**Background**

Police, fire and site-security teams keep watch over an incident for hours at a time. A battery drone must come down every half hour. They need a tethered quadcopter with a stabilised camera and a loudspeaker, powered from an existing ground station. The operators fly, repair and re-equip their own aircraft. We expect to build 120 a year.

**Goals**

- Hover on ground power at up to 100 m, in a steady wind of 12 m/s and in air up to 40 °C.
- Carry a camera with zoom, wide and thermal views and a range finder. It must see from 40° above the horizon to straight down, and 140° to either side.
- Carry a loudspeaker whose speech is understood on the ground from 100 m, aimed anywhere from level to straight down.
- If ground power fails, stay up for 3 minutes and land.
- Let a crew change blades, arms, legs and payloads with hand tools. The loudspeaker comes off without any.

**Constraints**

- The ground station supplies 400 V and up to 3,500 W. Its 4 mm tether weighs 1.6 kg at full length, breaks at 490 N and ends in a four-pole M16 plug (plus, minus, earth, interlock). A 2 m bridle, tied to the aircraft at both ends, takes the pull. A snagged tether must break before the aircraft does.
- Packed with its legs on, the aircraft fits a case of 600 x 600 x 500 mm inside. In flight trim it fits a launch pad 1.7 m across.
- At most 9.5 kg without the tether.
- Protection to IP54.
- No 400 V part can be touched, and exposed metal round it is earthed. The ground station's emergency stop must stop the rotors whatever else supplies them.
- The maker has machining, sheet metal, printing and electronics assembly in house, and regular suppliers for castings, mouldings, extrusions, composites, springs and coatings.

---

**What the rotors must lift**

I size for 10 kg in the air, tether included, so each rotor carries 10 × 9.81 / 4 = 24.5 N in hover. Wind of 12 m/s has a pressure of 86 Pa. On about 0.1 m² of aircraft and half of the tether's 0.4 m² it pushes with some 26 N, which tilts the aircraft but adds little to the thrust. Gusts and climbing need more, so I want about twice the hover thrust. Each arm is designed for 103 N at the motor, about double full thrust. That is 103 × 0.311 = 32 N m at the hinge.

**Four large rotors inside 1.7 m**

Hover power falls as the discs grow. With 610 mm propellers on a 900 mm motor diagonal, neighbouring shafts are 636 mm apart. The discs clear each other by 26 mm, and the aircraft measures 1,510 mm over the tips. Propellers of 700 mm with the same gap would need 1,730 mm, more than the pad. Six 500 mm rotors have the same total disc area, so they save no power and add two hinges, motors and controllers. They could survive a motor failure. Four can't, so the aircraft needs a parachute that stops the rotors and opens by itself. The aircraft's pieces weigh 8.3 kg and the tether 1.6 kg, which leaves 10 − 8.3 − 1.6 = 0.1 kg, too little for a parachute. How low it still works has to be tested, and people kept from under the aircraft below that height.

A disc of 0.292 m² needs an ideal 145 W for 24.5 N. At 65% efficiency and 3,000 rpm that is 0.7 N m, which is just the motor's continuous rating. At 4,200 rpm thrust and torque rise by 1.96, to 48 N and 1.4 N m, the motor's peak. Direct drive needs no reducer. The motors lean 3° about their arms, which adds 24.5 × sin 3° × 0.45 = 0.58 N m of yaw control to the 0.7 N m of reaction torque.

**Arms that fold round the hull**

Removable arms would pack smaller, but crews would handle 50 V plugs in the rain. I fold the arms sideways about upright pins instead, all in the same sense. At 90° of fold the packed square is 584 mm, which leaves no room for padding. At 110° the motors lie 320 mm from the centre. Turned about 11° in the case, the aircraft then needs 2 × (226 + 34) = 520 mm. The tubes stop just clear of nose and tail.

Lift presses the upper edges of the hinge faces together, and the pin and two lugs hold the rest. The latch therefore only has to stop the arm swinging. Its hook draws the faces shut on an 8° wedge, which locks itself. Two disc springs load the pin with 1 kN, so a folded arm has no end play and stays where it is put.

The arm tube is 6061, 22 mm across with a 2.5 mm wall. Stress at the socket is 103 × 256 / 672 = 39 MPa, so stiffness decides the wall. The tube's tip stiffness is 3 × 69,000 × 7,400 / 256³ = 91 N/mm, which with 0.45 kg at the end gives 72 Hz. I expect about 65 Hz with the hinge's give. A 1 mm wall would give 50 Hz, about the hover speed.

**A frame that also earths**

Two 2 mm plates of 7075 hold the hinge roots between them, 36 mm apart. At the middle of a root, 342 mm from the motor, the 103 N makes 35 N m, which becomes 35 / 0.038 = 930 N in each plate. Carbon plates would be lighter. Aluminium belongs to the earth path round the 400 V parts; whether the mass allows it is open until leads and parachute are counted.

**400 V under the deck**

The tether feeds a fused filter and two 1,750 W converters, which give 50 V. At peak the drives take 4 × 1.4 × 440 = 2.5 kW at the shafts, or 2.9 kW at 85% efficiency. With about 0.2 kW for the rest, that stays inside the converters' 3.5 kW.

Behind the tether socket, all 400 V parts sit in a nylon liner inside an earthed aluminium box. Only heat-sink fins and sealed fans meet the outside air, which enters through 14 slots in the floor. At 3% loss the converters shed 105 W. I estimate 0.3 K/W, a rise of 32 K.

The reserve battery holds 44.4 × 2.7 = 120 Wh and lies on top, under a hatch. The ground stop cuts the 400 V and, through the radio, opens the switch between battery and drives.

**Legs that take the tether's pull**

A bridle tied to the two leg feet pulls below the centre of mass and clears the payloads. At the breaking load each end carries 490 / 2 / cos 12° = 250 N, at 31° to the splayed leg. That bends the 18 x 16 mm tube with 41 N m: 41,000 / 215 = 190 MPa. 6061 would have little margin, so the legs are 7075, which yields near 500 MPa. The nylon eye carries 250 / 74 = 3.4 MPa of about 45. The unloaded tail of the tether runs up the right leg in two clips.

**Aiming camera and voice**

The camera hangs under the nose on eight silicone dampers, with two pins to catch it if they tear. Three hollow-shaft motors turn it directly, without gear play. Yaw is the heaviest axis: about 0.003 kg m² brought to 180°/s in 0.1 s needs 0.09 N m, within the motor's short peak of 0.18 N m. The wires twist in the shafts, so slip rings aren't needed, but yaw stops at 160° each way.

The loudspeaker is a folded horn on a servo. About 0.5 kg at 30 mm from the axis needs 0.15 N m, or 0.3 N m at full thrust, against 0.65 N m rated. A three-pin bayonet with a sprung catch releases it by hand. Both payloads unplug at sprung contacts as they come off.

**How 120 a year shapes the pieces**

Frame plates, box and tray are laser-cut. Hinge roots, arm sockets, pods and brackets are milled, with holes and pockets reached from a few sides. Tubes are sawn and drilled in jigs, and pin holes set the motors' 3° lean. Canopy, box liner, horn and most covers are sintered from PA12, which needs no tooling and allows undercuts. Blades are the exception: 480 a year of each hand, and highly loaded, so they are moulded in PA6-GF30. The heat sink is cut from an extrusion. Motors, converters, cameras, servo, bearings and most electronics are bought; the power and filter boards are assembled in house.

**Leads, assembly and service**

Motor leads run inside the arm tubes, with loose turns that supply the length the fold draws out. They end in keyed plugs on the deck. Roots and leg brackets go on the lower plate first, then avionics, the finished belly box and the upper plate. Arms, canopy, gimbal, loudspeaker and legs follow, and propellers and battery come last. Blades come off with their pivot screws, and legs with two thumb screws each. An arm needs the canopy off, its plug pulled and its pin drawn; a rear arm also has an antenna lead to unplug.

**Check against the brief**

- Launch pad: met, 1,510 mm.
- Packed size: met, about 520 x 520 x 450 mm, if it stands askew with its blades laid back along the arms. The parachute must fit within the case's 500 mm of height too. The roof has room for it only on the hatch, between the two antennas, so its lines must be tied to the frame, and reception beside it tested.
- Mass: not shown yet, an estimated 8.3 kg without leads. The limit leaves 9.5 − 8.3 = 1.2 kg for leads, seals and parachute, but the rotors are sized for only 0.1 kg of that, and the motors already hover at their continuous rating. Before leads and parachute can be carried, a lighter aircraft or stronger motors must be worked out. To be weighed.
- Supply: met in hover by calculation, about 4 × 145 / 0.65 / 0.85 + 200 = 1,250 W of 3,500 before losses in converters and tether. The peak is to be tested: the aircraft then draws about 3.2 kW with the converters' losses, and the tether's own loss comes on top, which may use up the rest of the 3.5 kW. Its resistance must be asked of the ground station's maker, and the peak thrust limited to suit.
- Wind and 40 °C: to be tested. The motors hover at their continuous rating, so their temperature is the first thing to measure. Unless their maker confirms that rating at 40 °C, stronger ones are needed.
- Reserve: 3.6 minutes from 80% of the charge at a cautious 1.6 kW, which leaves 36 s to come down 100 m, at 2.8 m/s. To be tested.
- Camera: the three views and the range finder are fitted. Travel met, 45° up, 95° down, 160° each side. The clear view is partly missed: a leg stands in the picture about 134° to either side, the skids show when it looks down to the sides, and arms and blades when it looks up towards the front rotors. The flight controller must turn the nose after the camera, as far as tests show that the bridle may twist. Can the buyer accept blades in wide and thermal pictures aimed upwards?
- Loudspeaker: aiming met, level to straight down. Speech at 100 m is to be tested.
- Tether pull: leg tube and eye hold by calculation when the pull comes from straight below. A level pull from ahead would bend each leg with 245 × 0.339 = 83 N m, or 386 MPa, and more at the vent hole just below the bracket, which must move down the leg. Slanting pulls, the bracket and the bonded joints are to be tested at 490 N.
- Electrical safety: enclosure and earthing are provided. The socket's pins can be touched once the plug is off, so a bleed resistor must drain them at once; none is specified yet. Earth continuity and the stop are to be tested. The stop itself is missed, as it needs a working radio link to open the battery's switch. It must also come by wire, as a signal on the interlock core that neither a power cut nor a torn tether can imitate; whether the ground station can send one has to be settled.
- Hand-tool repair: met. The loudspeaker needs no tool.
- IP54: missed. Hatch and camera have gaskets, but the canopy's rim and the hinges only shed rain. The canopy needs a gasket along its rim and seals round hinges, latches and leg brackets, and the camera head needs them at its pitch bearing and motor; the closed hull may run hotter. The filter board above the camera and the amplifier in the horn lie open to spray, so both get a protective coating once their leads are on. The plugs in the motor pods lie open to it too and are packed with sealing grease, and the tilt servo is a waterproof one to IP67.

One more weak spot: full thrust turns the rotors at 70 Hz, so they pass the arms' own frequency on the way. Short bursts must be tested for vibration. If the arms shake, they must be stiffened or the controller must skip that speed.

The model that follows has no parachute, no gasket or seals round the canopy's rim, no seals at the camera head's pitch bearing and motor, no coating or sealing grease, no bleed resistor and no stop by wire, and its legs still have their vent holes just below the brackets. All of this must be put right before release.

design.py (build123d, millimetres) builds the pieces and their assembly, and ends with product, the parts list, where each made piece names the folder of its shop programs. Part 1 of 4:

FILE: design.py
"""Tethered quadcopter with folding arms, gimbal camera and loudspeaker. The nose points to -x."""

import functools
import math

from build123d import *


# ---------------------------------------------------------------- main sizes
ARM_Z, MOTOR_R, CANT, PROP_LAGS = 386, 450, 3, (5, 4, 5, 5)
ARMS = [("rear right", 45, -1), ("front right", 135, 1), ("front left", 225, -1), ("rear left", 315, 1)]  # name, bearing, spin (1: anticlockwise)
PLATE_T, DECK_Z, TOP_Z = 2, 366, 402  # the frame plates stand apart by the hinge roots
BELLY_Z = DECK_Z - PLATE_T
EDGE_BREAK = 0.25  # on the cut edges of the lower plate and the belly box, which are too large to tumble

# Arm hinge: x runs out along the arm from the hinge's face, z from the tube's axis
HINGE_R, PIVOT = 139, (7, -21)
FOLD = 110  # the folded tubes stop just clear of the nose and the tail
ROOT_L, HINGE_HALF, HINGE_BACK, KNUCKLE_R, KNUCKLE_HALF, LUG_GAP, LUG_HALF = 55, 14, -28, 6.8, 9, (-10, 10.3), 20
ROOT_TOP, SIDE_BORE = TOP_Z - ARM_Z, (-36, 16)  # the rear arms' cables come in from the side
ROOT_SCREWS = [(x, y) for x in (-50, -12.5) for y in (-9.5, 9.5)]
SOCKET_L, SOCKET_BLOCK, SOCKET_RIB, SOCKET_RIB_END, SOCKET_CREST, SOCKET_MOUTH = 55, 24, 9, 46, 22, 27.5
SOCKET_PANEL, SOCKET_PANEL_W, SOCKET_PANEL_Y = ((29, 12), (42, 12)), 4, 8.3  # a recess on each side of the upper rib: its ends' centres, width and floor
CABLE_BORE, LINER_L, ENTRY_L = 14, 17, 12
PIN_BORE, PIN_HEAD_BORE, PIN_PLAY, PIN_CHAMFER, PIN_STUD, PIN_END = 6, 9, 0.02, 0.4, 5, -25.5
PIN_KEY, PIN_KEY_Z, KEYWAY = (2, 12), 17.5, (2.5, 8, 16)  # a cross pin in the head lies in a slot of the upper lug: width, reach, floor
# Two nested disc springs pull the pin's shoulder onto the knuckle with 1 kN: no end play, and 1.5 N m of friction keep a folded arm where it is put
DISC_SPRING, DISC_FITTED, DISC_FREE = (5.2, 12, 0.6), 0.7, 0.95  # bore, outside, thickness; heights
HINGE_BUSH, TILT_BUSH = (PIN_BORE, 8, 8, 12), (5, 7, 5, 11)  # bore, outside, length, flange
LATCH_AT, LATCH_HALF, LATCH_LIFT, CATCH_Z = (11, 14.5), 5.8, 17, 13
# Hook and lip meet on a self-locking wedge, which draws the hinge's faces together; the hook can follow wear for 4 degrees, until its heel lands in the socket
LIP_X, WEDGE, LATCH_NOSE, LATCH_HEEL, LATCH_TAIL_Z = -2.3, 8, -9, (2, 11.1), 23.5
SPRING_X, SPRING_Z, SPRING_FITTED, SPRING_FREE, SPRING_D, SPRING_WIRE = 19.5, 8.5, 12, 16.5, 6, 0.8  # 19 N
ARM_D, TUBE_WALL, TUBE_SEAT, BOND = 22, 1, 30, 0.1
ARM_WALL = 2.5  # puts the arm's first mode near 65 Hz, between once (45 to 52 Hz) and twice a turn in hover
TUBE_FROM = HINGE_R + SOCKET_L - TUBE_SEAT
CLOCK_IN, CLOCK_HOLE = (10, 25), 3.1  # pins this far from the tube's ends set the motor's cant and lock the bond; the inner one lies on the neutral axis
SOCKET_CLOCK_X = SOCKET_L - TUBE_SEAT + CLOCK_IN[0]
SLACK_FROM, SLACK_PITCH, SLACK_R, SLACK_TURNS = 35, 48, 5.8, 5

# Motor pod and propeller: z from the tube's axis
POD_R, POD_LOW, POD_TOP, POD_ROOF, POD_WALL, POD_PAD, POD_NOSE, POD_SOCKET_R = 29, -13.5, 16.5, 4, 2.5, 30, 57, 13
POD_BOLT_R, ESC_SEAT, ESC_T, CAP_LOW, CAP_FLOOR, CAP_SEAT = 23.5, 54, 2, -28.5, 4, -17
ARM_PLUG_AT, PLUG_GRIP = (-5, 0, POD_LOW + ESC_T + 5), 0.03
TUBE_L = MOTOR_R - POD_NOSE + TUBE_SEAT - TUBE_FROM
BELL_R, MOTOR_H, MOTOR_BOLT_R, HUB_BOLT_R = 33.5, 22.5, 12.5, 10
HUB_Z, HUB_T, STRAP_T, BLADE_PIVOT, BLADE_ROOT_T, WASHER_T, WAVE_T, WAVE_GAP = POD_TOP + MOTOR_H, 6, 3, 22, 6.2, 0.5, 0.5, 0.6
# The friction washers are picked by thickness, so that the wave washer's gap is met whatever the blade's eye measures.
PIVOT_SEAT = (4.05, 1.2)  # the screw's shoulder enters the hub, so that its thread carries no side load
BLADE_Z = HUB_Z + HUB_T + WASHER_T + BLADE_ROOT_T / 2
STRAP_Z = BLADE_Z + BLADE_ROOT_T / 2 + WASHER_T + WAVE_GAP
BLADE_EYE_R, BLADE_EDGE, BLADE_SWING = 11, 0.9, (-130, 147.5)
BLADE_NECK = (24, 55)  # between these stations the oval neck runs out into the aerofoil
BLADE_FILLET, BLADE_EYE_CROWN = 3, 0.5  # the neck blends into the eye all round; the eye's rim is crowned, for draft
BLADE_BUSH, PIVOT_L = (4, 8, 6), 12  # the bush spreads the blade's pull in the eye
# The two blades of a rotor are paired by their moments and trimmed, to 5 g mm.
# The inner blade arches above the eye, so that its centrifugal pull works against the lift's moment
BLADE_ROWS = [  # from the pivot: station, chord, pitch angle, thickness, sweep, rise
    (2, 19, 0, 6, 0, 0), (13, 20, 1, 5, 0, 0), (24, 22, 7, 4.5, -1, 0.4), (38, 28.5, 13.5, 4.3, -2, 0.5), (55, 37, 16.5, 4.3, -3, -0.1), (75, 44, 16.5, 4.2, -4, -0.9),
    (100, 47, 15, 4, -4, -1.9), (130, 45, 12.5, 3.6, -4, -3), (160, 41, 11, 3.2, -4, -3.6), (190, 36, 9.5, 2.8, -4, -4), (220, 31, 8.5, 2.4, -4, -4.4),
    (245, 26, 7.5, 2, -4, -4.8), (263, 20, 7, 1.7, -4, -5), (276, 14, 6.5, 1.4, -5, -5.2), (283, 7, 6.5, 1.2, -6, -5.3)]

# Landing gear: z runs up the leg
SKID_Y, SKID_Z, SKID_D, SKID_L, LEG_D, SPLAY = 206, 15, 16, 342, 18, 19.3
LEG_FOOT, LEG_MOUTH, LEG_SEAT, LEG_PIN_Z, LEG_VENT, CLAMP_AT = 10, 351, 43, 37, 5, (-15, 9)
BRACKET_HALF, BRACKET_EAR, BRACKET_NECK, SLIT, LEG_PLAY = 13, 8, 22, 1.5, 0.1
SLIT_SAW = (33, -24.5, 12)  # saw diameter, and where its centre stops
BRACKET_X, BRACKET_LOW_Y, BRACKET_TOP_Y, BOX_SCREW_Y = 7, 61.5, 54, 52.5
TEE_HALF, TEE_STEM, TEE_BOLTS, TEE_GAP, PLUG_HALF = 11, 35, (0, 24), 0.4, 10
FOOT_L, FOOT_BORE_L, FOOT_GRIP_D = 52, 48, SKID_D - 0.4
# The tether ends in a running ring on a 2 m bridle, whose ends are tied to an eye on each T joint: it pulls under the centre of mass, and below horn and camera.
# Its unloaded tail goes up the right leg, in two clips, to the socket. Tether and bridle belong to the ground station
EYE_AT, EYE_D, EYE_R, BRIDLE_ANGLE, TETHER_D, TETHER_CLIPS, CLIP_H = (14.5, 12), 4.5, 6.5, 12, 4, (135, 200), 10

# Hull
HULL_WALL, ROOF_Z, SHOULDER = 2, 412, 0.8
HULL_PLAN = [(-156, 25, 8), (-147, 35, 8), (-88, 45, 0), (-60, 80, 0), (-44, 69, 8), (44, 69, 8), (60, 80, 0), (108, 62, 6), (120, 38, 8), (146, 35, 6), (153, 26, 6)]
HULL_ROOM = [(-154, 24.2, 6), (-146, 33.1, 6), (-86.9, 43.2, 0), (-59.6, 77.3, 0), (-44.6, 67, 10), (44.6, 67, 10), (60.3, 77.8, 0), (106.6, 60.4, 4), (118.7, 36.1, 10), (144.9, 33.1, 4), (151, 25.3, 4)]
HULL_CROWN = [(-162, 388, 16), (-136, 396, 25), (-110, 399, 30), (-84, 407, 40), (-58, 414, 50), (-32, 415, 52), (-6, 415, 52), (20, 415, 52),
              (46, 415, 52), (72, 414, 48), (98, 405, 35), (124, 403, 30), (150, 401, 26), (176, 396, 20)]  # x, roof height, roof half width
STUB_PLAN = [(70, -18), (122, -18), (128, -31), (138, -31), (138, 18), (70, 18)]
STUB_ROOM = [(60, -16), (123.3, -16), (129.3, -29), (145, -29), (145, 16), (60, 16)]
STUB_TOP, HULL_SEAMS = 408, (376, 387.5)
CANOPY_SCREWS = [(-88, -39), (-88, 39), (147.5, 0), *[(x, y) for x in (-22, 22) for y in (-60, 60)]]
HATCH_SCREWS = [(x, y) for x in (-60, 72) for y in (-25, 25)]
GASKET_T, GASKET_ROOM, HATCH_PAD_T = 2, 1.35, 8  # foam, squeezed by a quarter to a third
BATTERY, BATTERY_X, BATTERY_Z, BATTERY_PLUG = (116, 78, 38), 6, 370, (30, 0, 27)
BATTERY_STRAP, BATTERY_PAD_X, HATCH_PAD_X = (20, 0.6, 4.5), 33.5, 29  # strap: width, thickness, rise of its bight; a pad lies on each side of it
TRAY_SCREWS = [(BATTERY_X + x, y) for x in (-40, 40) for y in (-25, 25)]
GNSS = [(-127, 406), (127, 416)]  # x, seat height
RADOME_H, RADOME_BOLT_R, BUTTON_AT = 34, 20, (-23, -69, 391)
SWITCH_AT, CHARGER_AT = (30, 69, 382), (-78, -27)
BOARD_X, BOARD_SIZE, BOARD_HOLES, BOARD_T, BOARD_CORNER, BOARD_Z, SHELF_LIFT = 103, (68, 60), (26, 25), 1.6, 2, 372, 15
BOARD_PADS = {"battery": (-29.5, 0), "front right": (-15, 26), "rear right": (-2.5, 26), "right converter": (11.5, 26),
              "front left": (-15, -26), "rear left": (-2.5, -26), "left converter": (11.5, -26),
              "controller": (-6, -16.5), "gimbal": (-3.6, 17), "switch": (-29, 15.5), "charger": (-31, -15), "radio": (30, 0), "speaker": (30, 12), "fans": (30, -12)}
BATTERY_LEADS = (4.4, 14)  # holes for 6 mm2, and their pitch
FILTER_PADS = {"in": (19.5, 0), "out": (3, -10.5)}
SHELF_Z = BOARD_Z + BOARD_T + SHELF_LIFT
CONTROLLER_X, RECEIVER_X, NOSE_HOLE_X, SPEAKER_HOLE = -83, -134, -115.5, (36, 56)
# The power board is wired on the bench: its heavy leads end in keyed sockets, which are bonded to the deck
ROOT_SOCKET, DECK_SOCKET, DECK_SOCKET_AT = (9, 13, 9), (19, 11), (102, 37)

# Belly box and payload cage
BOX_X, BOX_HALF, BOX_Z, SHEET_T, BEND_R, BOX_TABS, BOX_TAB_Y = (-43, 137), 47, 297, 1, 1, [(-14, 14), (84, 112)], 56.5
BOX_REAR_SCREW_X, GROMMET_HOLE, INLET_HOLE = 98, 11, 16.2
# A liner, bonded to the box and the heat sink and gasketed against the deck, makes a dry room for all that carries 400 V. Only fins and fans lie in the air below it
BOX_LINER_WALL, BOX_LINER_GAP, BOX_LINER_RIM = 1.5, 0.2, 3
# Its only bond is a bead of elastic polyurethane sealant in a rebate round each window, thick enough to follow the nylon as it moves with heat
BEAD_T, SINK_BEAD_W, BOX_BEAD_W = 0.6, 2.5, 4
# 30 m3/h enter through the floor and must pass the fins: 0.3 K/W, or 14 K in hover and 33 K at 3500 W
SINK_X, SINK_L, SINK_HALF, SINK_H, SINK_BASE, SINK_LEG, FINS, FIN_T, FIN_PITCH, FIN_TIP = -14, 120, 44, 40, 5, 6.5, 15, 1.1, 4.7, 3
SINK_SCREWS = [(x, y) for x in (10, 96) for y in (-40.7, 40.7)]
CONVERTER, THERMAL_PAD_T = (111, 36, 9.4), 0.3
CONVERTER_SCREWS = [(SINK_X + SINK_L / 2 + x, y) for x in (-50, 50) for y in (-4.5 * FIN_PITCH, 4.5 * FIN_PITCH)]  # between two fins
FAN_Y, FAN_Z, FAN_PITCH, FAN_L, INLET_AT, FILTER_AT = 21, 321, 32, 20, (-28, 314), (-28, -18)
EARTH_AT, TERMINAL_T, BARREL_D, TOOTHED_T = (-26, 351), 0.75, 3.3, 0.4  # the anodising is masked round this screw and under the toothed washers
VENTS, VENT_L, SLOT_W = [(SINK_X + 4 + 6 * k, y) for k in range(7) for y in (-18.5, 18.5)], 34, 4
POST_Y, UPPER_POST_X, LOWER_POST_X, UPPER_POST, LOWER_POST, RAIL_T = 60, (-35, 90), (0, 90), (6, 35, 6), (7, 52, 7), 3  # posts: diameter, length, stud
RAIL_Z = BELLY_Z - UPPER_POST[1] - RAIL_T
PAYLOAD_Z = RAIL_Z - LOWER_POST[1] - PLATE_T

# Gimbal
YAW_X, PITCH_X, LENS_Z = -135, -145, 200
DAMPERS = [(sx * x, sy * y) for x, y in ((41, 51), (24, 62)) for sx in (-1, 1) for sy in (-1, 1)]
DAMPER_PLATE_T, DAMPER_H, DAMPER_NECK, DAMPER_LOW_Z = 4, 16, 8, 338
DAMPER_TOP_Z = DAMPER_LOW_Z + DAMPER_PLATE_T + DAMPER_H
DAMPER_SCREWS = [(x, y) for x in (-7, 24) for y in (-27, 27)]
KEEPERS, KEEPER_L, KEEPER_WASHER = [(-25, -42), (25, 42)], 23, (3.2, 15, 0, 1)  # anti-drop pins hang 3 clear under the lower plate
FILTER_SIZE, FILTER_HOLES, FILTER_LIFT = (50, 38), (20.5, 14.5), 3
COUPLING_R, COUPLING_Z, COUPLING_BOLT_R, SPIGOT_R, YAW_FLOOR = 27, 314, 24, 23, (321, 326)
CONTACT_D, CONTACT_PLATE_T, CONTACT_BLOCK_T, CONTACT_REACH = 22, 2, 4, 1  # each payload unplugs at sprung contacts as it is taken off
GIMBAL_CONTACT_Z, GIMBAL_PAD_T = DAMPER_LOW_Z - CONTACT_REACH, 3
GIMBAL_MOTOR_R, GIMBAL_MOTOR_L, GIMBAL_BOLT_R, GIMBAL_BORE, MOTOR_LEAD_R = 20, 20, 8, 6, 14
GIMBAL_BEARINGS = (0.5, 11)  # one at each end of the motor's shaft: the head's 0.62 N m on the roll axis put 60 N on them, of 275
YAW_Z = YAW_FLOOR[0] - GIMBAL_MOTOR_L
DISC_R, DISC_T, YAW_ARM_HALF, ROLL_BACK = 21, 12, 10, 104
ROLL_DROP = YAW_Z - LENS_Z
YAW_GROOVE = [(22.5, -6.5), (30.5, -6.5), (ROLL_BACK - 6, -65.5), (ROLL_BACK - 6, -78.5)]  # the cable's way down the arm
FORK_T, FORK_HALF, FORK_IN = 8, 11, 48.5
FORK_BACK = YAW_X + ROLL_BACK - DISC_T - GIMBAL_MOTOR_L - PITCH_X
CAP_R, CAP_H, CAP_BOLT, AXLE_D = 25, 6.5, 13, 17
HEAD_HALF, HEAD_FRONT, HEAD_SEAM, HEAD_BACK, HEAD_WALL = (47, 44), -63, -41, 55, 2
HEAD_SCREWS = [(y, z) for y in (-39.5, 39.5) for z in (-36.5, 36.5)]
ZOOM_AT, THERMAL_AT, WIDE_AT, RANGER_AT = (-15, 10), (27, -18), (28, 24), (-18, -27)
# A finned cooler in the head's back carries the video board; its weight brings the centre of mass onto the pitch and roll axes
COOLER_X, COOLER_Y, COOLER, COOLER_FIN, VIDEO_BOARD = 51, -10, (62, 60, 6), (1.6, 8, 5), (42, 42, 6)  # fins: thickness, height, pitch
COOLER_SCREWS = [(COOLER_Y + y, z) for y in (-26.5, 26.5) for z in (-20, 20)]
SENSOR_BOLTS = [(ZOOM_AT, (17, 17)), (THERMAL_AT, (11, 11)), (WIDE_AT, (7, -7)), (RANGER_AT, (0, 5.5))]

# Loudspeaker: x runs back along the horn from its tilt axis, z up through the coupling
HORN_AT, HORN_DROOP, BARREL_R, HORN_WALL, HORN_FLOOR, BARREL_BACK = (114, 0, 142), 20, 41, 2, (-46, -43), 50
HORN_ROWS = [(0, 41, 41, 2), (-15, 41, 41, 2), (-30, 41.3, 41.1, 2), (-45, 42.5, 41.6, 2), (-60, 46, 43, 2.1), (-74, 51.5, 45, 2.3), (-86, 58, 47.5, 2.55),
             (-97, 66, 50.5, 2.85), (-106, 75, 53.5, 3.2), (-114, 85, 57, 3.5)]  # x, half width, half height, fullness
PLUG_LEG_R, CARRIER_BOLT_R, CARRIER_X, COVER_POST_Z, SERVO_Y = 26.5, 33, (-21, -18), 24, 23
SERVO_EARS = [(x, z) for x in (-14.65, 34.85) for z in (-5, 5)]  # standard 40 x 20 servo
AMP_Y, AMP_SCREWS = -27, (-7, 26)
YOKE_IN, YOKE_OUT, YOKE_HALF, YOKE_TOP, COLLAR_R, COLLAR_TOP, COLLAR_BOLT_R = 42, 49, 13, (66, 86), 25, 119, 21.5
MOUNT_X, MOUNT_HALF, MOUNT_Z = (38, 102), 30, 254
# The collar is a bayonet: its three pins turn into slots in the mount's spigot, and the peg of the black catch drops in beside them
BAYONET_Z, BAYONET_LOW, BAYONET_TURN, BAYONET_PINS, BAYONET_PIN_L = 113, 107, 30, (0, 120, 250), 10  # uneven, so that it goes on one way
CATCH_SPAN, CATCH_SCREW, CATCH_PEG, CATCH_T, PEG_D = (85, 194), 97, 172, 1.6, 4  # angles round the collar
MOUNT_SCREWS = [(x, y) for x in (44, 96) for y in (-24, 24)]
MOUNT_DRAIN_D, MOUNT_DRAIN_Z = 4, COLLAR_TOP + 5.5  # rain leaves the mount's hollow at its lowest point; the well over the contacts is potted to its brim

X, Y, Z = (1, 0, 0), (0, 1, 0), (0, 0, 1)
NX, NY, NZ = (-1, 0, 0), (0, -1, 0), (0, 0, -1)
CUT, CLIP = Mode.SUBTRACT, Mode.INTERSECT
PITCHES, M3_CLEAR = {2: 0.4, 3: 0.5, 4: 0.7, 5: 0.8, 6: 1}, 3.4


# ---------------------------------------------------------------- sketches and features
def ring_of(r, count, first=0):
    return [(r * math.cos(math.radians(first + 360 * k / count)), r * math.sin(math.radians(first + 360 * k / count))) for k in range(count)]


def mirrored(half):
    """A whole outline from its half on the +y side."""
    return [*half, *[(p[0], -p[1], *p[2:]) for p in reversed(half)]]


def rectangle(x0, x1, y0, y1, r=0):
    return [(x0, y0, r), (x1, y0, r), (x1, y1, r), (x0, y1, r)]


def oblong(length, width, r=0):
    return rectangle(-length / 2, length / 2, -width / 2, width / 2, r)


def slot_between(one, other, width):
    """A slot along x or y, from the centre of one end to that of the other."""
    r = width / 2
    return rectangle(one[0] - r, other[0] + r, one[1] - r, other[1] + r, r)


def octagon(a, b, cut, r=0):
    return mirrored([(-a, b - cut, r), (cut - a, b, r), (a - cut, b, r), (a, b - cut, r)])


def sketch(corners):
    """A face in XY through corners (x, y) or (x, y, radius)."""
    points, edges, runs = [Vector(*c[:2]) for c in corners], [], []
    for k, (c, p) in enumerate(zip(corners, points)):
        if len(c) < 3 or not c[2]:
            runs.append((p, p))
            continue
        a, b = (points[k - 1] - p).normalized(), (points[(k + 1) % len(points)] - p).normalized()
        half = math.acos(a.dot(b)) / 2
        runs.append((p + a * (c[2] / math.tan(half)), p + b * (c[2] / math.tan(half)), p + (a + b).normalized() * (c[2] / math.sin(half) - c[2])))
    for run, after in zip(runs, runs[1:] + runs[:1]):
        if len(run) == 3:
            edges.append(Edge.make_three_point_arc(run[0], run[2], run[1]))
        if (run[1] - after[0]).length > 1e-6:
            edges.append(Edge.make_line(run[1], after[0]))
    return Face(Wire(edges))


def across(axis, at):
    """The plane square to an axis: sketches on it are drawn in (y, z), (x, z) or (x, y)."""
    return {"x": Plane.YZ.offset(at), "y": Plane.XZ.offset(-at), "z": Plane.XY.offset(at)}[axis]


def prism(axis, shape, lo, hi, mode=Mode.ADD, at=Location()):
    """Extrudes a sketch, or a list of corners, from lo to hi along an axis."""
    face = sketch(shape) if isinstance(shape, list) else shape
    way = (at * Pos({"x": X, "y": Y, "z": Z}[axis])).position - at.position
    extrude(face.moved(at * across(axis, lo).location), amount=hi - lo, dir=way, mode=mode)


def block(x0, x1, y0, y1, z0, z1, mode=Mode.ADD, r=0):
    prism("z", rectangle(x0, x1, y0, y1, r), z0, z1, mode)


def rod(d, axis, lo, hi, centres=((0, 0),), mode=Mode.ADD, at=Location()):
    """Cylinders from lo to hi along an axis."""
    start = across(axis, hi if axis == "y" else lo)
    add([Solid.make_cylinder(d / 2, hi - lo).moved(at * start.location * Pos(*c)) for c in centres], mode=mode)


def turned(profile, mode=Mode.ADD, at=Location()):
    """Revolves a profile of (r, z) corners about z."""
    add(Solid.revolve(sketch(profile).moved(Plane.XZ.location), 360, Axis.Z).moved(at), mode=mode)


def facing(point, way):
    """A place at point whose z points along way."""
    return Plane(origin=point, z_dir=way).location


def tapped(at, along, size, thread, through=False):
    return dict(at=at, along=along, d=size - PITCHES[size], depth=thread + (1.5 if through else 2), tap=size, tap_depth=thread, through=through)


def drilled(at, along, d, depth, **more):
    return dict(at=at, along=along, d=d, depth=depth, **more)


def reamed(at, along, d, depth, **more):
    return drilled(at, along, round(d - 0.2, 1), depth, ream=d, **more)


def sunk(at, along, depth):
    """Clearance and seat for an ISO 10642 M3 screw."""
    return drilled(at, along, M3_CLEAR, depth, countersink=6.8)


def holes(table):
    """Cuts drilled, reamed, tapped and countersunk holes."""
    tools = []
    for h in table:
        r, deep = h.get("ream", h["d"]) / 2, h["depth"]
        mouth = [(h["countersink"] / 2, 0), (r, h["countersink"] / 2 - r)] if "countersink" in h else [(r, 0)]
        if "tap" in h:
            mouth = [(h["tap"] / 2, 0), (h["tap"] / 2, h["tap_depth"]), (r, h["tap_depth"])]
        profile = [(0, 0), *mouth, (r, deep), (0, deep + 0.3 * h["d"] * ("blind" in h))]
        tools.append(Solid.revolve(sketch(profile).moved(Plane.XZ.location), 360, Axis.Z).moved(facing(h["at"], h["along"])))
    add(tools, mode=CUT)


def keyhole(r, half, reach, blend, both=False):
    """A circle with a rib of width 2 x half that stands out along +y, or both ways, blended in."""
    with BuildSketch() as shape:
        Circle(r)
        with Locations((0, 0 if both else reach / 2)):
            Rectangle(2 * half, reach * (2 if both else 1))
        fillet([v for v in shape.vertices() if abs(abs(v.X) - half) < 1e-6 and abs(math.hypot(v.X, v.Y) - r) < 1e-6], blend)
    return shape.sketch.face()


def band(path, half, r):
    """Corners of a strip of width 2 x half along a path."""
    points, sides = [Vector(*p) for p in path], ([], [])
    ways = [(b - a).normalized() for a, b in zip(points, points[1:])]
    for p, a, b in zip(points, [ways[0], *ways], [*ways, ways[-1]]):
        mid = (a + b).normalized()
        for side, sign in zip(sides, (1, -1)):
            q = p + Vector(-mid.Y, mid.X) * (sign * half / mid.dot(a))
            side.append((q.X, q.Y, r))
    return sides[0] + sides[1][::-1]


# ---------------------------------------------------------------- places
def arm_frame(bearing):
    return Pos(0, 0, ARM_Z) * Rot(0, 0, bearing)


def point(place, x=0, y=0, z=0):
    return [round(v, 4) for v in (place * Pos(x, y, z)).position]


def way(place, x=0, y=0, z=0):
    return [round(v, 6) for v in (place * Pos(x, y, z)).position - place.position]


FLIP = Rot(180, 0, 0)
HINGES = [arm_frame(bearing) * Pos(HINGE_R, 0, 0) for _, bearing, _ in ARMS]
PODS = [arm_frame(bearing) * Pos(MOTOR_R, 0, 0) * Rot(CANT * spin, 0, 0) for _, bearing, spin in ARMS]
PROPS = [pod * Rot(0, 0, 90 - lag * spin) for pod, lag, (_, _, spin) in zip(PODS, PROP_LAGS, ARMS)]
BLADES = [prop * Rot(0, 0, turn) * Pos(BLADE_PIVOT, 0, BLADE_Z) for prop in PROPS for turn in (0, 180)]
LEGS = [Rot(0, 0, turn) * Pos(0, -SKID_Y, SKID_Z) * Rot(-SPLAY, 0, 0) for turn in (0, 180)]
BRACKETS = [leg * Pos(0, 0, LEG_MOUTH) for leg in LEGS]
YAW, HEAD = Pos(YAW_X, 0, 0), Pos(PITCH_X, 0, LENS_Z)
GIMBAL_MOTORS = [YAW * Pos(0, 0, YAW_FLOOR[0]) * FLIP, Pos(YAW_X + ROLL_BACK - DISC_T, 0, LENS_Z) * Rot(0, -90, 0), HEAD * Pos(0, FORK_IN - GIMBAL_MOTOR_L, 0) * Rot(-90, 0, 0)]
GIMBAL_BOLTS, RADOME_BOLTS = ring_of(GIMBAL_BOLT_R, 4, 45), ring_of(RADOME_BOLT_R, 3, 30)
HORN = Pos(HORN_AT) * Rot(0, -HORN_DROOP, 0)
SERVO = HORN * Plane(origin=(0, SERVO_Y, 0), x_dir=NX, z_dir=Y).location
FANS = [Pos(BOX_X[1] - SHEET_T, y, FAN_Z) * Rot(0, -90, 0) for y in (-FAN_Y, FAN_Y)]
ROOT_SPOTS = [point(hinge, x, y)[:2] for hinge in HINGES for x, y in ROOT_SCREWS]
ROOT_SOCKETS = [Pos(x, y, DECK_Z) * Rot(0, 0, turn) for x, y, turn in ((82, 42, -90), (-34, 49, 0), (-34, -49, 0), (82, -42, 90))]
BOARD_SPOTS = [(BOARD_X + sx * BOARD_HOLES[0], sy * BOARD_HOLES[1]) for sx in (-1, 1) for sy in (-1, 1)]
FILTER_SPOTS = [(sx * FILTER_HOLES[0], sy * FILTER_HOLES[1]) for sx in (-1, 1) for sy in (-1, 1)]
SENSOR_SPOTS = [(at[0] + s * off[0], at[1] + s * off[1]) for at, off in SENSOR_BOLTS for s in (-1, 1)]
FAN_SPOTS = [(y + s * FAN_PITCH / 2, FAN_Z + s * FAN_PITCH / 2) for y in (-FAN_Y, FAN_Y) for s in (-1, 1)]


def pairs(xs, y):
    return [(x, side * y) for x in xs for side in (-1, 1)]


BOX_SCREWS = pairs((-BRACKET_X, BRACKET_X, BOX_REAR_SCREW_X), BOX_SCREW_Y)
DECK_SOCKETS = pairs(DECK_SOCKET_AT[:1], DECK_SOCKET_AT[1])


def on_bracket(y, z, x=0):
    """A point of the airframe in the left leg bracket's own coordinates."""
    return tuple((BRACKETS[0].inverse() * Pos(x, y, z)).position)


# ---------------------------------------------------------------- frame
def make_lower_plate():
    with BuildPart() as plate:
        prism("z", mirrored(HULL_PLAN), 0, PLATE_T)
        block(0, BOX_X[1] + 1, -BOX_HALF - 1, BOX_HALF + 1, 0, PLATE_T, r=2)  # it roofs the whole belly box
        for _, bearing, _ in ARMS:
            prism("z", STUB_PLAN, 0, PLATE_T, at=Rot(0, 0, bearing))
        for side in (-1, 1):
            block(-BRACKET_HALF - 1, BRACKET_HALF + 1, *sorted((side * 66, side * 90)), 0, PLATE_T, CUT, r=1)
        rod(M3_CLEAR, "z", 0, PLATE_T, ROOT_SPOTS + CANOPY_SCREWS + pairs(UPPER_POST_X, POST_Y) + pairs((-BRACKET_X, BRACKET_X), BRACKET_LOW_Y)
            + BOX_SCREWS + TRAY_SCREWS + BOARD_SPOTS + [(YAW_X + x, y) for x, y in DAMPER_SCREWS], CUT)
        rod(GROMMET_HOLE, "z", 0, PLATE_T, [SPEAKER_HOLE, (NOSE_HOLE_X, 0)], CUT)
        for spot in DECK_SOCKETS:
            prism("z", oblong(DECK_SOCKET[0] + 0.4, DECK_SOCKET[1] + 0.4, 1), 0, PLATE_T, CUT, at=Pos(spot))
    return plate.part


def make_upper_plate():
    length, width, _ = BATTERY
    with BuildPart() as plate:
        block(BATTERY_X - 70, BATTERY_X + 70, -58, 58, 0, PLATE_T, r=8)
        for _, bearing, _ in ARMS:
            prism("z", rectangle(70, HINGE_R - 8, -13, 13, 2), 0, PLATE_T, at=Rot(0, 0, bearing))
            prism("z", rectangle(HINGE_R + LATCH_NOSE - 1.5, HINGE_R, -LATCH_HALF - 1.2, LATCH_HALF + 1.2, 2), 0, PLATE_T, CUT, at=Rot(0, 0, bearing))
        block(BATTERY_X - length / 2 - 1, BATTERY_X + length / 2 + 1, -width / 2 - 1, width / 2 + 1, 0, PLATE_T, CUT, r=4)
        rod(M3_CLEAR, "z", 0, PLATE_T, ROOT_SPOTS + pairs((-BRACKET_X, BRACKET_X), BRACKET_TOP_Y), CUT)
        rod(11, "z", 0, PLATE_T, CANOPY_SCREWS[3:], CUT)  # the canopy's bosses pass here
    return plate.part


ROOT_POCKET = rectangle(-45.5, -17, -11, 11, 5.5)
CATCH, CATCH_GROOVE, CATCH_DEPTH = Pos(LIP_X, 0, ROOT_TOP) * Rot(0, WEDGE, 0), rectangle(-6, 0, -8.5, 8.5, 2.2), 4.8  # the latch's hook drops into this leaning groove
ROOT_HOLES = [*[tapped((x, y, z), along, 3, 7) for x, y in ROOT_SCREWS for z, along in ((ROOT_TOP, NZ), (-LUG_HALF, Z))],
              reamed((*PIVOT, KNUCKLE_HALF), NZ, HINGE_BUSH[1], 2 * KNUCKLE_HALF + 1), drilled((0, 0, 0), NX, CABLE_BORE + BOND, 20), drilled((-ROOT_L, 0, 0), X, CABLE_BORE + BOND, 13),
              drilled((SIDE_BORE[0], HINGE_HALF, 0), NY, SIDE_BORE[1] + BOND, 2 * HINGE_HALF + 1)]


def make_hinge_root():
    px, py = PIVOT
    with BuildPart() as root:
        prism("z", [(-ROOT_L, -HINGE_HALF, 2), (-8, -HINGE_HALF, 5.5), (-8, py - KNUCKLE_R, 1), (0, py - KNUCKLE_R), (0, HINGE_HALF), (-ROOT_L, HINGE_HALF, 2)], -LUG_HALF, ROOT_TOP)
        prism("z", [(-1, py - KNUCKLE_R), (px + KNUCKLE_R, py - KNUCKLE_R, KNUCKLE_R), (px + KNUCKLE_R, py + KNUCKLE_R, KNUCKLE_R), (-1, py + KNUCKLE_R)], -KNUCKLE_HALF, KNUCKLE_HALF)
        prism("z", ROOT_POCKET, -LUG_HALF, ROOT_TOP, CUT)
        prism("z", CATCH_GROOVE, -CATCH_DEPTH, 1, CUT, at=CATCH)
        holes(ROOT_HOLES)
    return root.part


LATCH_CHANNEL = [(rectangle(-8, end, -LATCH_HALF - 0.2, LATCH_HALF + 0.2, 3.2), floor) for end, floor in ((32, 12.8), (23, 10.5))]
SPRING_SEAT, KEYWAY_ENDS = SPRING_D + 0.5, [PIVOT, (PIVOT[0] + KEYWAY[1], PIVOT[1])]
DRIFT_X, DRIFT_SPOT_D, DRIFT_SPOT_Y = LATCH_AT[0] + 0.9, 3, -26  # a spot face starts the drift hole on the sloping heel
SOCKET_HOLES = [reamed((*PIVOT, LUG_HALF), NZ, PIN_HEAD_BORE, LUG_HALF - LUG_GAP[1] + 1), reamed((*PIVOT, LUG_HALF), NZ, PIN_BORE, 2 * LUG_HALF + 1),
                reamed((LATCH_AT[0], HINGE_HALF, LATCH_AT[1]), NY, 2.98, 2 * HINGE_HALF + 1, blind=True),
                drilled((DRIFT_X, HINGE_BACK, LATCH_AT[1]), Y, 2, -HINGE_BACK - HINGE_HALF, blind=True),  # to drive the latch's pin out
                drilled((0, 0, 0), X, CABLE_BORE + BOND, SOCKET_L - TUBE_SEAT + 1), drilled((SOCKET_CLOCK_X, HINGE_HALF, 0), NY, CLOCK_HOLE, 4)]


def make_arm_socket():
    px, py = PIVOT
    rib_end, crest, lean = SOCKET_RIB_END, SOCKET_CREST, math.radians(FOLD - 90)
    heel = lambda x: (x, py - px / math.cos(lean) + (x - px) * math.tan(lean))  # it lands flat on the root's face, and stops the fold
    with BuildPart() as socket:
        prism("x", keyhole(HINGE_HALF, SOCKET_RIB, crest, 4.5, both=True), SOCKET_BLOCK, rib_end)
        block(0, SOCKET_BLOCK, -HINGE_HALF, HINGE_HALF, -LUG_HALF, LUG_HALF)
        block(0, SOCKET_BLOCK, -SOCKET_RIB, SOCKET_RIB, 0, crest)
        prism("y", [(0, -LUG_HALF), (SOCKET_BLOCK, -LUG_HALF), (rib_end, -14.5), (rib_end, 14.5), (SOCKET_BLOCK - 3, crest), (0, crest)], -30, 30, CLIP)
        rod(SOCKET_MOUTH, "x", rib_end, SOCKET_L)
        lug = [(0, -HINGE_HALF), (*heel(0.4), KNUCKLE_R + 0.2), heel(18), (SOCKET_BLOCK, -19), (SOCKET_BLOCK, -HINGE_HALF)]
        prism("z", lug, LUG_GAP[1], LUG_HALF)
        prism("z", lug, -LUG_HALF, LUG_GAP[0])
        rod(DRIFT_SPOT_D, "y", HINGE_BACK, DRIFT_SPOT_Y, [(DRIFT_X, LATCH_AT[1])], CUT)
        for outline, floor in LATCH_CHANNEL:
            prism("z", outline, floor, crest, CUT)
        rod(SPRING_SEAT, "z", SPRING_Z, crest, [(SPRING_X, 0)], CUT)
        prism("z", slot_between(*KEYWAY_ENDS, KEYWAY[0]), KEYWAY[2], LUG_HALF, CUT)
        for side in (-1, 1):
            prism("y", slot_between(*SOCKET_PANEL, SOCKET_PANEL_W), *sorted((side * SOCKET_PANEL_Y, side * HINGE_HALF)), CUT)
        rod(ARM_D + BOND, "x", SOCKET_L - TUBE_SEAT, SOCKET_L, mode=CUT)
        holes(SOCKET_HOLES)
    return socket.part


LATCH_HOLES = [reamed((LATCH_AT[0], LATCH_HALF, LATCH_AT[1]), NY, 3.05, 2 * LATCH_HALF + 1)]


def make_latch():
    (heel_x, heel_z), tip, throat = LATCH_HEEL, -3.6, 18.8
    wedge = lambda z: LIP_X + (z - ROOT_TOP) * math.tan(math.radians(WEDGE))
    hook = [(LATCH_NOSE, 21.8, 2), (LATCH_NOSE, CATCH_Z + tip - LATCH_NOSE), (tip, CATCH_Z), (wedge(CATCH_Z), CATCH_Z), (wedge(throat), throat, 1.6)]  # its 45 degree bevel rides over the root
    heel = [(heel_x, throat, 1.6), (heel_x, heel_z), (14.4, heel_z, 3.3), (14.4, 16.5, 1.6)]
    tail = [(23, 16.5), (28, 18), (28, LATCH_TAIL_Z, 1), (20, LATCH_TAIL_Z, 4), (14, 21.8, 4)]  # it stands proud of the socket, for the thumb
    with BuildPart() as latch:
        prism("y", hook + heel + tail, -LATCH_HALF, LATCH_HALF)
        rod(SPRING_SEAT, "z", 15, SPRING_Z + SPRING_FITTED, [(SPRING_X, 0)], CUT)
        holes(LATCH_HOLES)
    return latch.part


def make_latch_spring():
    with BuildPart() as spring:
        rod(SPRING_D, "z", 0, SPRING_FITTED)
        rod(SPRING_D - 2 * SPRING_WIRE, "z", 0, SPRING_FITTED, mode=CUT)
    return spring.part


PIN_R, PIN_HEAD_R, PIN_SHOULDER = (PIN_BORE - PIN_PLAY) / 2, (PIN_HEAD_BORE - PIN_PLAY) / 2, KNUCKLE_HALF + 1
PIN_RELIEF = (1.9, -18.5, -LUG_HALF)  # radius, from, to
PIN_HOLES = [drilled((PIN_HEAD_R + 0.1, 0, PIN_KEY_Z), NX, PIN_KEY[0] + BOND, PIN_HEAD_BORE + 1)]


def make_hinge_pin():
    c, (g, z0, z1), stud = PIN_CHAMFER, PIN_RELIEF, PIN_STUD / 2
    head = [(0, LUG_HALF), (PIN_HEAD_R - c, LUG_HALF), (PIN_HEAD_R, LUG_HALF - c), (PIN_HEAD_R, PIN_SHOULDER + c), (PIN_HEAD_R - c / 2, PIN_SHOULDER)]
    with BuildPart() as pin:
        turned([*head, (PIN_R, PIN_SHOULDER), (PIN_R, z0 + c), (PIN_R - c, z0), (g, z0), (g, z1), (stud, z1), (stud, PIN_END + c), (stud - c, PIN_END), (0, PIN_END)])
        holes(PIN_HOLES)
    return pin.part


def arm_tube_holes(spin):
    ways = [(1, 0), (math.sin(math.radians(CANT * spin)), -math.cos(math.radians(CANT * spin)))]
    return [drilled((x, y * ARM_D / 2, z * ARM_D / 2), (0, -y, -z), CLOCK_HOLE, ARM_WALL + 2) for x, (y, z) in zip((CLOCK_IN[0], TUBE_L - CLOCK_IN[1]), ways)]


def tube(d, axis, lo, hi, table, wall=TUBE_WALL):
    with BuildPart() as piece:
        rod(d, axis, lo, hi)
        rod(d - 2 * wall, axis, lo, hi, mode=CUT)
        holes(table)
    return piece.part


def make_arm_tube_cw():
    return tube(ARM_D, "x", 0, TUBE_L, arm_tube_holes(-1), ARM_WALL)


def make_arm_tube_ccw():
    return tube(ARM_D, "x", 0, TUBE_L, arm_tube_holes(1), ARM_WALL)


POD_CLOCK_X = TUBE_SEAT - POD_NOSE - CLOCK_IN[1]
POD_CHAMFER, POD_SEAMS, SEAM_SAW, SEAM_DEPTH, SEAM_SPAN = 3, (-3, 6), (20, 0.8), 0.4, 120
POD_HOLES = [*[drilled((x, y, POD_TOP), NZ, M3_CLEAR, POD_ROOF + 1) for x, y in ring_of(MOTOR_BOLT_R, 4)], drilled((0, 0, POD_TOP), NZ, 11, POD_ROOF + 1),
             drilled((-21, 0, POD_TOP), NZ, 7, POD_ROOF + 1), *[tapped((x, y, POD_LOW + ESC_T), Z, 3, 8) for x, y in ring_of(POD_BOLT_R, 4, 45)],
             drilled((TUBE_SEAT - POD_NOSE, 0, 0), X, CABLE_BORE, 4), drilled((POD_CLOCK_X, 0, -POD_SOCKET_R), Z, CLOCK_HOLE, 3)]


def pod_plan():
    return keyhole(POD_R, POD_SOCKET_R + 1, POD_PAD + 2, 5.5).rotate(Axis.Z, 90)


def make_motor_pod():
    with BuildSketch() as room:  # four lobes take the cap's screws
        Circle(POD_R - POD_WALL)
        with PolarLocations(POD_BOLT_R + 1, 4, 45):
            Circle(4.5, mode=CUT)
        with Locations((-POD_R - 4.5, 0)):
            Rectangle(17, 40, mode=CUT)
        fillet(room.vertices(), 3.2)
    with BuildSketch() as seam:
        SlotArc(Edge.make_circle(POD_R - SEAM_DEPTH + SEAM_SAW[0] / 2, start_angle=-SEAM_SPAN, end_angle=SEAM_SPAN), SEAM_SAW[0])
    with BuildPart() as pod:
        turned([(0, POD_LOW), (POD_R, POD_LOW), (POD_R, POD_TOP - POD_CHAMFER), (POD_R - POD_CHAMFER, POD_TOP), (0, POD_TOP)])
        prism("z", pod_plan(), POD_LOW, POD_TOP - POD_CHAMFER)
        for z in POD_SEAMS:
            prism("z", seam.sketch.face(), z, z + SEAM_SAW[1], CUT)
        rod(2 * POD_SOCKET_R, "x", -POD_NOSE, -POD_PAD)
        prism("z", room.sketch.face(), POD_LOW, POD_TOP - POD_ROOF, CUT)
        rod(ESC_SEAT, "z", POD_LOW, POD_LOW + ESC_T, mode=CUT)
        rod(ARM_D + BOND, "x", -POD_NOSE, TUBE_SEAT - POD_NOSE, mode=CUT)
        holes(POD_HOLES)
    return pod.part


def make_pod_cap():
    skin = [(0, CAP_LOW), (19, CAP_LOW, 2), (27.3, -17.5, 12), (28.5, POD_LOW), (0, POD_LOW)]
    bolts = ring_of(POD_BOLT_R, 4, 45)
    with BuildPart() as cap:
        turned(skin)
        turned([(0, CAP_LOW + 2), (18.2, CAP_LOW + 2), (25.6, -17, 10), (26.7, POD_LOW), (0, POD_LOW)], CUT)
        rod(9.4, "z", CAP_LOW + 0.5, POD_LOW, bolts)
        turned([(19.2, CAP_LOW - 1), (19.2, CAP_LOW + 0.2), (27.2, -17.8), (28.4, POD_LOW), (32, POD_LOW), (32, CAP_LOW - 1)], CUT)
        rod(18, "z", CAP_LOW + 1, CAP_LOW + CAP_FLOOR)
        rod(6.4, "z", CAP_LOW, CAP_SEAT, bolts, CUT)
        rod(M3_CLEAR, "z", CAP_SEAT, POD_LOW, bolts, CUT)
        rod(6.5, "z", CAP_LOW, POD_LOW, mode=CUT)  # M6 stud of the antenna or lamp
        for turn in range(0, 360, 90):  # cooling slots
            for y in (-6, 0, 6):
                prism("z", rectangle(16, 30, y - 1.5, y + 1.5), CAP_LOW, -23, CUT, at=Rot(0, 0, turn))
    return cap.part


HUB_HOLES = [*[tapped((x, 0, HUB_T), NZ, 3, HUB_T, True) for x in (-BLADE_PIVOT, BLADE_PIVOT)], reamed((0, 0, HUB_T), NZ, 4.03, HUB_T + 1),
             *[sunk((x, y, HUB_T), NZ, HUB_T + 1) for x, y in ring_of(HUB_BOLT_R, 4, 45)]]
STRAP_HOLES = [reamed((x, 0, STRAP_T), NZ, 4.05, STRAP_T + 1) for x in (-BLADE_PIVOT, BLADE_PIVOT)]


def make_hub_plate():
    with BuildPart() as hub:
        prism("z", mirrored([(-BLADE_PIVOT - 6, 5.5, 5), (-9, 14, 10), (9, 14, 10), (BLADE_PIVOT + 6, 5.5, 5)]), 0, HUB_T)
        holes(HUB_HOLES)
        rod(PIVOT_SEAT[0], "z", HUB_T - PIVOT_SEAT[1], HUB_T, [(-BLADE_PIVOT, 0), (BLADE_PIVOT, 0)], CUT)
    return hub.part


def make_hub_strap():
    with BuildPart() as strap:
        with BuildSketch():
            SlotCenterToCenter(2 * BLADE_PIVOT, 13)
        extrude(amount=STRAP_T)
        holes(STRAP_HOLES)
    return strap.part


def blade_point(row, spin, share, lift=0.0):
    """A point at this share of the chord from the leading edge, lift above the chord line."""
    x, chord, angle, _, sweep, rise = row
    y = (0.5 - share) * chord * math.cos(math.radians(angle))
    return Vector(x, spin * (y + sweep), rise + y * math.tan(math.radians(angle)) + lift)


def blade_section(row, spin):
    """An aerofoil with blunt edges; it is an even, full oval at the neck and has most of its thickness on top further out."""
    foil = min(max((row[0] - BLADE_NECK[0]) / (BLADE_NECK[1] - BLADE_NECK[0]), 0), 1)
    upper = 0.5 + 0.35 * foil
    shares = [0, 0.04, 0.12, 0.25, 0.4, 0.6, 0.8, 1]
    oval, aerofoil = [0, 0.48, 0.82, 0.97, 1, 0.98, 0.8, 0], [0, 0.42, 0.76, 0.98, 1, 0.8, 0.45, 0]
    swell = [a + (b - a) * foil for a, b in zip(oval, aerofoil)]
    top, low = ([blade_point(row, spin, s, side * (BLADE_EDGE / 2 + part * w * (row[3] - BLADE_EDGE))) for s, w in zip(shares, swell)] for side, part in ((1, upper), (-1, 1 - upper)))
    steps = [s ** 0.8 for s in shares]
    return Wire([Edge.make_spline(top, parameters=steps), Edge.make_line(top[-1], low[-1]), Edge.make_spline(low, parameters=steps), Edge.make_line(low[0], top[0])])


@functools.cache
def blade(spin):
    half, tall = BLADE_ROOT_T / 2, BLADE_ROOT_T / 2 + BLADE_FILLET + 1
    with BuildPart() as piece:
        add(Solid.make_loft([blade_section(row, spin) for row in BLADE_ROWS]))
        with BuildSketch(Plane.XZ):
            with BuildLine():
                rim = ThreePointArc((BLADE_EYE_CROWN - BLADE_EYE_R, -tall), (-BLADE_EYE_R, 0), (BLADE_EYE_CROWN - BLADE_EYE_R, tall))
                Polyline(rim @ 1, (0, tall), (0, -tall), rim @ 0)
            make_face()
        revolve(axis=Axis.Z)
        fillet(piece.edges(Select.NEW), BLADE_FILLET)
        for lo, hi in ((-tall, -half), (half, tall)):  # the eye's flat faces run out over the fillet
            rod(2 * (BLADE_EYE_R + BLADE_FILLET), "z", lo, hi, mode=CUT)
        rod(BLADE_BUSH[1] - 0.06, "z", -half, half, mode=CUT)
    return piece.part


def make_blade_cw():
    return blade(-1)


def make_blade_ccw():
    return blade(1)

# ---------------------------------------------------------------- landing gear
BRACKET_UP = (0, -math.sin(math.radians(SPLAY)), math.cos(math.radians(SPLAY)))
BRACKET_HOLES = [*[tapped(on_bracket(-y, DECK_Z, x), BRACKET_UP, 3, 8) for x in (-BRACKET_X, BRACKET_X) for y in (BOX_SCREW_Y, BRACKET_LOW_Y)],
                 *[tapped(on_bracket(-BRACKET_TOP_Y, TOP_Z, x), [-v for v in BRACKET_UP], 3, 7) for x in (-BRACKET_X, BRACKET_X)],
                 tapped((BRACKET_HALF, 0, LEG_PIN_Z), NX, 4, 4, True),
                 drilled((BRACKET_EAR, *CLAMP_AT), NX, 4.5, BRACKET_EAR - 0.7), tapped((-BRACKET_EAR, *CLAMP_AT), X, 4, BRACKET_EAR - 0.7, True)]


def make_leg_bracket():
    r, ear = BRACKET_HALF, -19.5
    at = lambda y, z, radius=0: (*on_bracket(y, z)[1:], radius)
    crook = (DECK_Z - point(BRACKETS[0], y=r)[2]) / math.cos(math.radians(SPLAY))
    saw, saw_y, saw_z = SLIT_SAW
    with BuildPart() as bracket:
        prism("z", keyhole(r, BRACKET_EAR, -ear, 3.2).rotate(Axis.Z, 180), 0, BRACKET_NECK)
        block(-r, r, -20, 50, BRACKET_NECK, 80)
        prism("x", [(ear, 0, 4), (r + 1, 0), (r + 1, 12), (r, 12), (r, crook, 3.2), at(-48, DECK_Z), at(-48, TOP_Z), at(-59, TOP_Z), (6, 47, 6), (-r, 47, 7), (-r, 17, 3.2), (ear, 17, 3)], -r, r, CLIP)
        rod(LEG_D + LEG_PLAY, "z", 0, LEG_SEAT, mode=CUT)
        prism("x", rectangle(saw_y - saw / 2, saw_y + saw / 2, -40, saw_z + saw / 2, saw / 2), -SLIT / 2, SLIT / 2, CUT)
        holes(BRACKET_HOLES)
    return bracket.part


LEG_HOLES = [drilled((0, LEG_D / 2, TEE_BOLTS[1]), NY, 3.2, LEG_D + 1), drilled((LEG_D / 2, 0, LEG_MOUTH + LEG_PIN_Z), NX, 4.2, LEG_D + 1), drilled((LEG_D / 2, 0, LEG_MOUTH - LEG_VENT), NX, 2.5, LEG_D + 1)]
SKID_HOLES = [drilled((0, SKID_D / 2, 0), NY, 3.2, SKID_D + 1)]


def make_leg():
    return tube(LEG_D, "z", LEG_FOOT, LEG_MOUTH + LEG_SEAT, LEG_HOLES)


def make_skid():
    return tube(SKID_D, "x", -SKID_L / 2, SKID_L / 2, SKID_HOLES)


def make_t_joint():
    with BuildPart() as tee:
        turned([(0, -18), (9.8, -18), (10.8, -16), (10.8, 16), (9.8, 18), (0, 18)], at=Rot(0, 90, 0))
        turned([(0, 4), (9, 4), (11.7, LEG_FOOT), (11.7, TEE_STEM - 1), (10.9, TEE_STEM), (0, TEE_STEM)])
        prism("y", [(-16, 8), (16, 8), (10, 22), (-10, 22)], -2.5, 2.5)
        prism("y", rectangle(-4.8, 4.8, -4.8, TEE_BOLTS[1] + 4.8, 4.7), -TEE_HALF - 1, TEE_HALF + 2)
        rod(2 * EYE_R, "x", -4.5, 4.5, [EYE_AT])  # the bridle's eye
        turned([(0, -6), (EYE_D / 2 + 1.5, -6), (EYE_D / 2, -3, 2), (EYE_D / 2, 3, 2), (EYE_D / 2 + 1.5, 6), (0, 6)], CUT, at=facing((0, *EYE_AT), X))
        rod(6.4, "y", -13, -TEE_HALF, [(0, z) for z in TEE_BOLTS], CUT)
        for z in TEE_BOLTS:  # pockets hold the nuts
            prism("z", hexagon(5.8), 0, 3, CUT, at=facing((0, TEE_HALF, z), Y))
        rod(SKID_D + TEE_GAP, "x", -20, 20, mode=CUT)
        rod(LEG_D + TEE_GAP, "z", LEG_FOOT, TEE_STEM, mode=CUT)
        rod(3.3, "y", -13, 13, [(0, z) for z in TEE_BOLTS], CUT)
    return tee.part


def make_tether_clip():
    r, seat = (LEG_D + TEE_GAP) / 2, (0, -13.5)
    with BuildPart() as clip:
        rod(2 * r + 3.2, "z", 0, CLIP_H)
        rod(TETHER_D + 3, "z", 0, CLIP_H, [seat])
        rod(2 * r, "z", 0, CLIP_H, mode=CUT)
        rod(TETHER_D - 0.2, "z", 0, CLIP_H, [seat], CUT)
        block(-1.5, 1.5, -20, seat[1], 0, CLIP_H, CUT)
    return clip.part


def tube_plug(d):  # keeps the T joint's screw from crushing the tube
    r = d / 2 - TUBE_WALL - 0.15
    with BuildPart() as plug:
        turned([(0, -PLUG_HALF), (r - 1, -PLUG_HALF), (r, 1 - PLUG_HALF), (r, PLUG_HALF - 1), (r - 1, PLUG_HALF), (0, PLUG_HALF)])
        rod(M3_CLEAR, "y", -d, d, mode=CUT)
    return plug.part


def make_leg_plug():
    return tube_plug(LEG_D)


def make_skid_plug():
    return tube_plug(SKID_D)


def make_foot():
    ribs = [(9.6, 0), (11.5, 3), (12, 9), (11, 10), (11, 11), (13.4, 12, 0.6), (14.3, 19, 0.6), (12.5, 20), (12.5, 21.5), (SKID_Z, 22.5, 0.6), (SKID_Z, 29.5, 0.6), (12.5, 30.5), (12.5, 32),
            (14.3, 33, 0.6), (13.4, 40, 0.6), (11, 41), (11, 42), (12, 43), (11, FOOT_L, 3), (0, FOOT_L)]
    with BuildPart() as foot:
        turned([(FOOT_GRIP_D / 2, 0), *ribs, (0, FOOT_BORE_L), (FOOT_GRIP_D / 2, FOOT_BORE_L)])  # stretched over the skid
    return foot.part


# ---------------------------------------------------------------- hull
def crown(inset):
    """The roof with its sloping shoulders, lofted from nose to tail."""
    wires = []
    for x, z, half in HULL_CROWN:
        z, half = z - inset, half - inset * 0.35
        wires.append(sketch([(-95, 300), (95, 300), (95, z - SHOULDER * (95 - half)), (half, z, 10), (-half, z, 10), (-95, z - SHOULDER * (95 - half))]).outer_wire().moved(across("x", x).location))
    return Solid.make_loft(wires)


def stubs(plan, low, top):
    """Fairings over the four hinge roots, bevelled along their tops."""
    with BuildPart() as fairing:
        prism("z", plan, low, top)
        chamfer([e for e in fairing.edges().group_by(Axis.Z)[-1] if e.bounding_box().size.X > 1], 4)
    return [fairing.part.rotate(Axis.Z, bearing) for _, bearing, _ in ARMS]


@functools.cache
def make_canopy():
    length, width, _ = BATTERY
    with BuildPart() as spine:  # raised panel from the front antenna to the hatch
        prism("z", mirrored([(-112, 17), (-65, 34)]), 390, ROOF_Z - 0.3)
        add(crown(-1.5), mode=CLIP)
    with BuildPart() as seats:
        turned([(0, 385), (28.5, 385), (26, GNSS[0][1]), (0, GNSS[0][1])], at=Pos(GNSS[0][0], 0, 0))
        turned([(0, 392), (24.8, 392), (25.4, GNSS[1][1]), (0, GNSS[1][1])], at=Pos(GNSS[1][0], 0, 0))
    with BuildPart() as skin:
        prism("z", mirrored(HULL_PLAN), DECK_Z, ROOF_Z)
        add(crown(0), mode=CLIP)
        add([spine.part, seats.part, *stubs(STUB_PLAN, DECK_Z, STUB_TOP)])
    with BuildPart() as room:
        prism("z", mirrored(HULL_ROOM), DECK_Z - 1, ROOF_Z - HULL_WALL)
        add(crown(HULL_WALL), mode=CLIP)
        add([*stubs(STUB_ROOM, DECK_Z - 1, STUB_TOP - HULL_WALL), *[Pos(x, 0, 380) * disc(45, seat - 382.5) for x, seat in GNSS]])
    with BuildPart() as bosses:
        rod(9, "z", DECK_Z, DECK_Z + 8, CANOPY_SCREWS)
        for x, y in CANOPY_SCREWS[3:]:
            block(x - 3, x + 3, *sorted((y, math.copysign(68, y))), DECK_Z, DECK_Z + 8)
        rod(8, "z", TOP_Z + PLATE_T + 0.5, ROOF_Z - 1, HATCH_SCREWS)
    with BuildPart() as openings:
        for z in HULL_SEAMS:
            block(-200, 200, -150, 150, z - 0.4, z + 0.4)
        prism("z", Face(skin.faces().sort_by(Axis.Z)[0].outer_wire().offset_2d(-0.5)), 0, ROOF_Z - DECK_Z, CUT)
        block(BATTERY_X - length / 2 - 1, BATTERY_X + length / 2 + 1, -width / 2 - 1, width / 2 + 1, TOP_Z, ROOF_Z + 1, r=4)
        rod(4, "z", DECK_Z, DECK_Z + 6.5, CANOPY_SCREWS)
        rod(4, "z", ROOF_Z - 6, ROOF_Z, HATCH_SCREWS)
        for side in (-1, 1):
            prism("y", rectangle(-BRACKET_HALF - 1, BRACKET_HALF + 1, DECK_Z - 5, 398, 3), *sorted((side * 62, side * 75)))
        for hinge in HINGES:  # the latch lifts through this notch
            prism("z", rectangle(LATCH_NOSE - 2, 5, -LATCH_HALF - 1.8, LATCH_HALF + 5, 2), ROOT_TOP, 30, at=hinge)
        for x, seat in GNSS:
            rod(9, "z", seat - 3, seat, [(x, 0)])
            rod(2.5, "z", seat - 3, seat, [(x + u, v) for u, v in RADOME_BOLTS])
        for x, y, z in (BUTTON_AT, SWITCH_AT):
            rod(8.3, "y", y - 3, y + 3, [(x, z)])
    with BuildPart() as canopy:
        add(skin.part - room.part + bosses.part - openings.part)
    return canopy.part


def round_hatchway(inner, outer):
    """A band round the battery's opening."""
    a, b = BATTERY[0] / 2 + 1, BATTERY[1] / 2 + 1
    small, large = (sketch(rectangle(BATTERY_X - a - d, BATTERY_X + a + d, -b - d, b + d, 4 + d)).outer_wire() for d in (inner, outer))
    return Face(large, [small])


def make_hatch_gasket():
    with BuildPart() as gasket:
        prism("z", round_hatchway(0.5, 3.5), 0, GASKET_T)
    return gasket.part


def make_hatch():
    plan = lambda inset: sketch(mirrored([(-64 + 2 * inset, 36 - inset, 5), (-46 + inset, 54 - inset, 5), (62 - inset, 54 - inset, 5), (78 - inset, 38 - inset, 5)])).outer_wire()
    with BuildPart() as hatch:
        add(Solid.make_loft([plan(inset).moved(Pos(0, 0, ROOF_Z + z)) for inset, z in ((0, 0), (0.3, 1.8), (5, 4))], ruled=True))
        prism("z", mirrored([(-48, 14, 3), (-30, 30, 3), (52, 30, 3), (62, 18, 3)]), ROOF_Z + 3, ROOF_Z + 5)
        for side in (-1, 1):  # side flaps, notched for a fingertip
            prism("x", [(side * y, z) for y, z in ((49, 413), (55.6, 413), (65, 405.4), (66.4, 407.2), (57, 415.3), (49, 415.3))], -40, 35)
            prism("z", [(-19, side * 68), (-15, side * 62), (5, side * 62), (9, side * 68)], 400, 415, CUT)
        block(BATTERY_X - 52, BATTERY_X + 52, -36, 36, ROOF_Z, ROOF_Z + 2, CUT, r=6)
        prism("z", round_hatchway(0.3, 3.7), ROOF_Z, ROOF_Z + GASKET_ROOM, CUT)
        rod(M3_CLEAR, "z", ROOF_Z, ROOF_Z + 5, HATCH_SCREWS, CUT)
        rod(6.4, "z", ROOF_Z + 2, ROOF_Z + 5, HATCH_SCREWS, CUT)
    return hatch.part
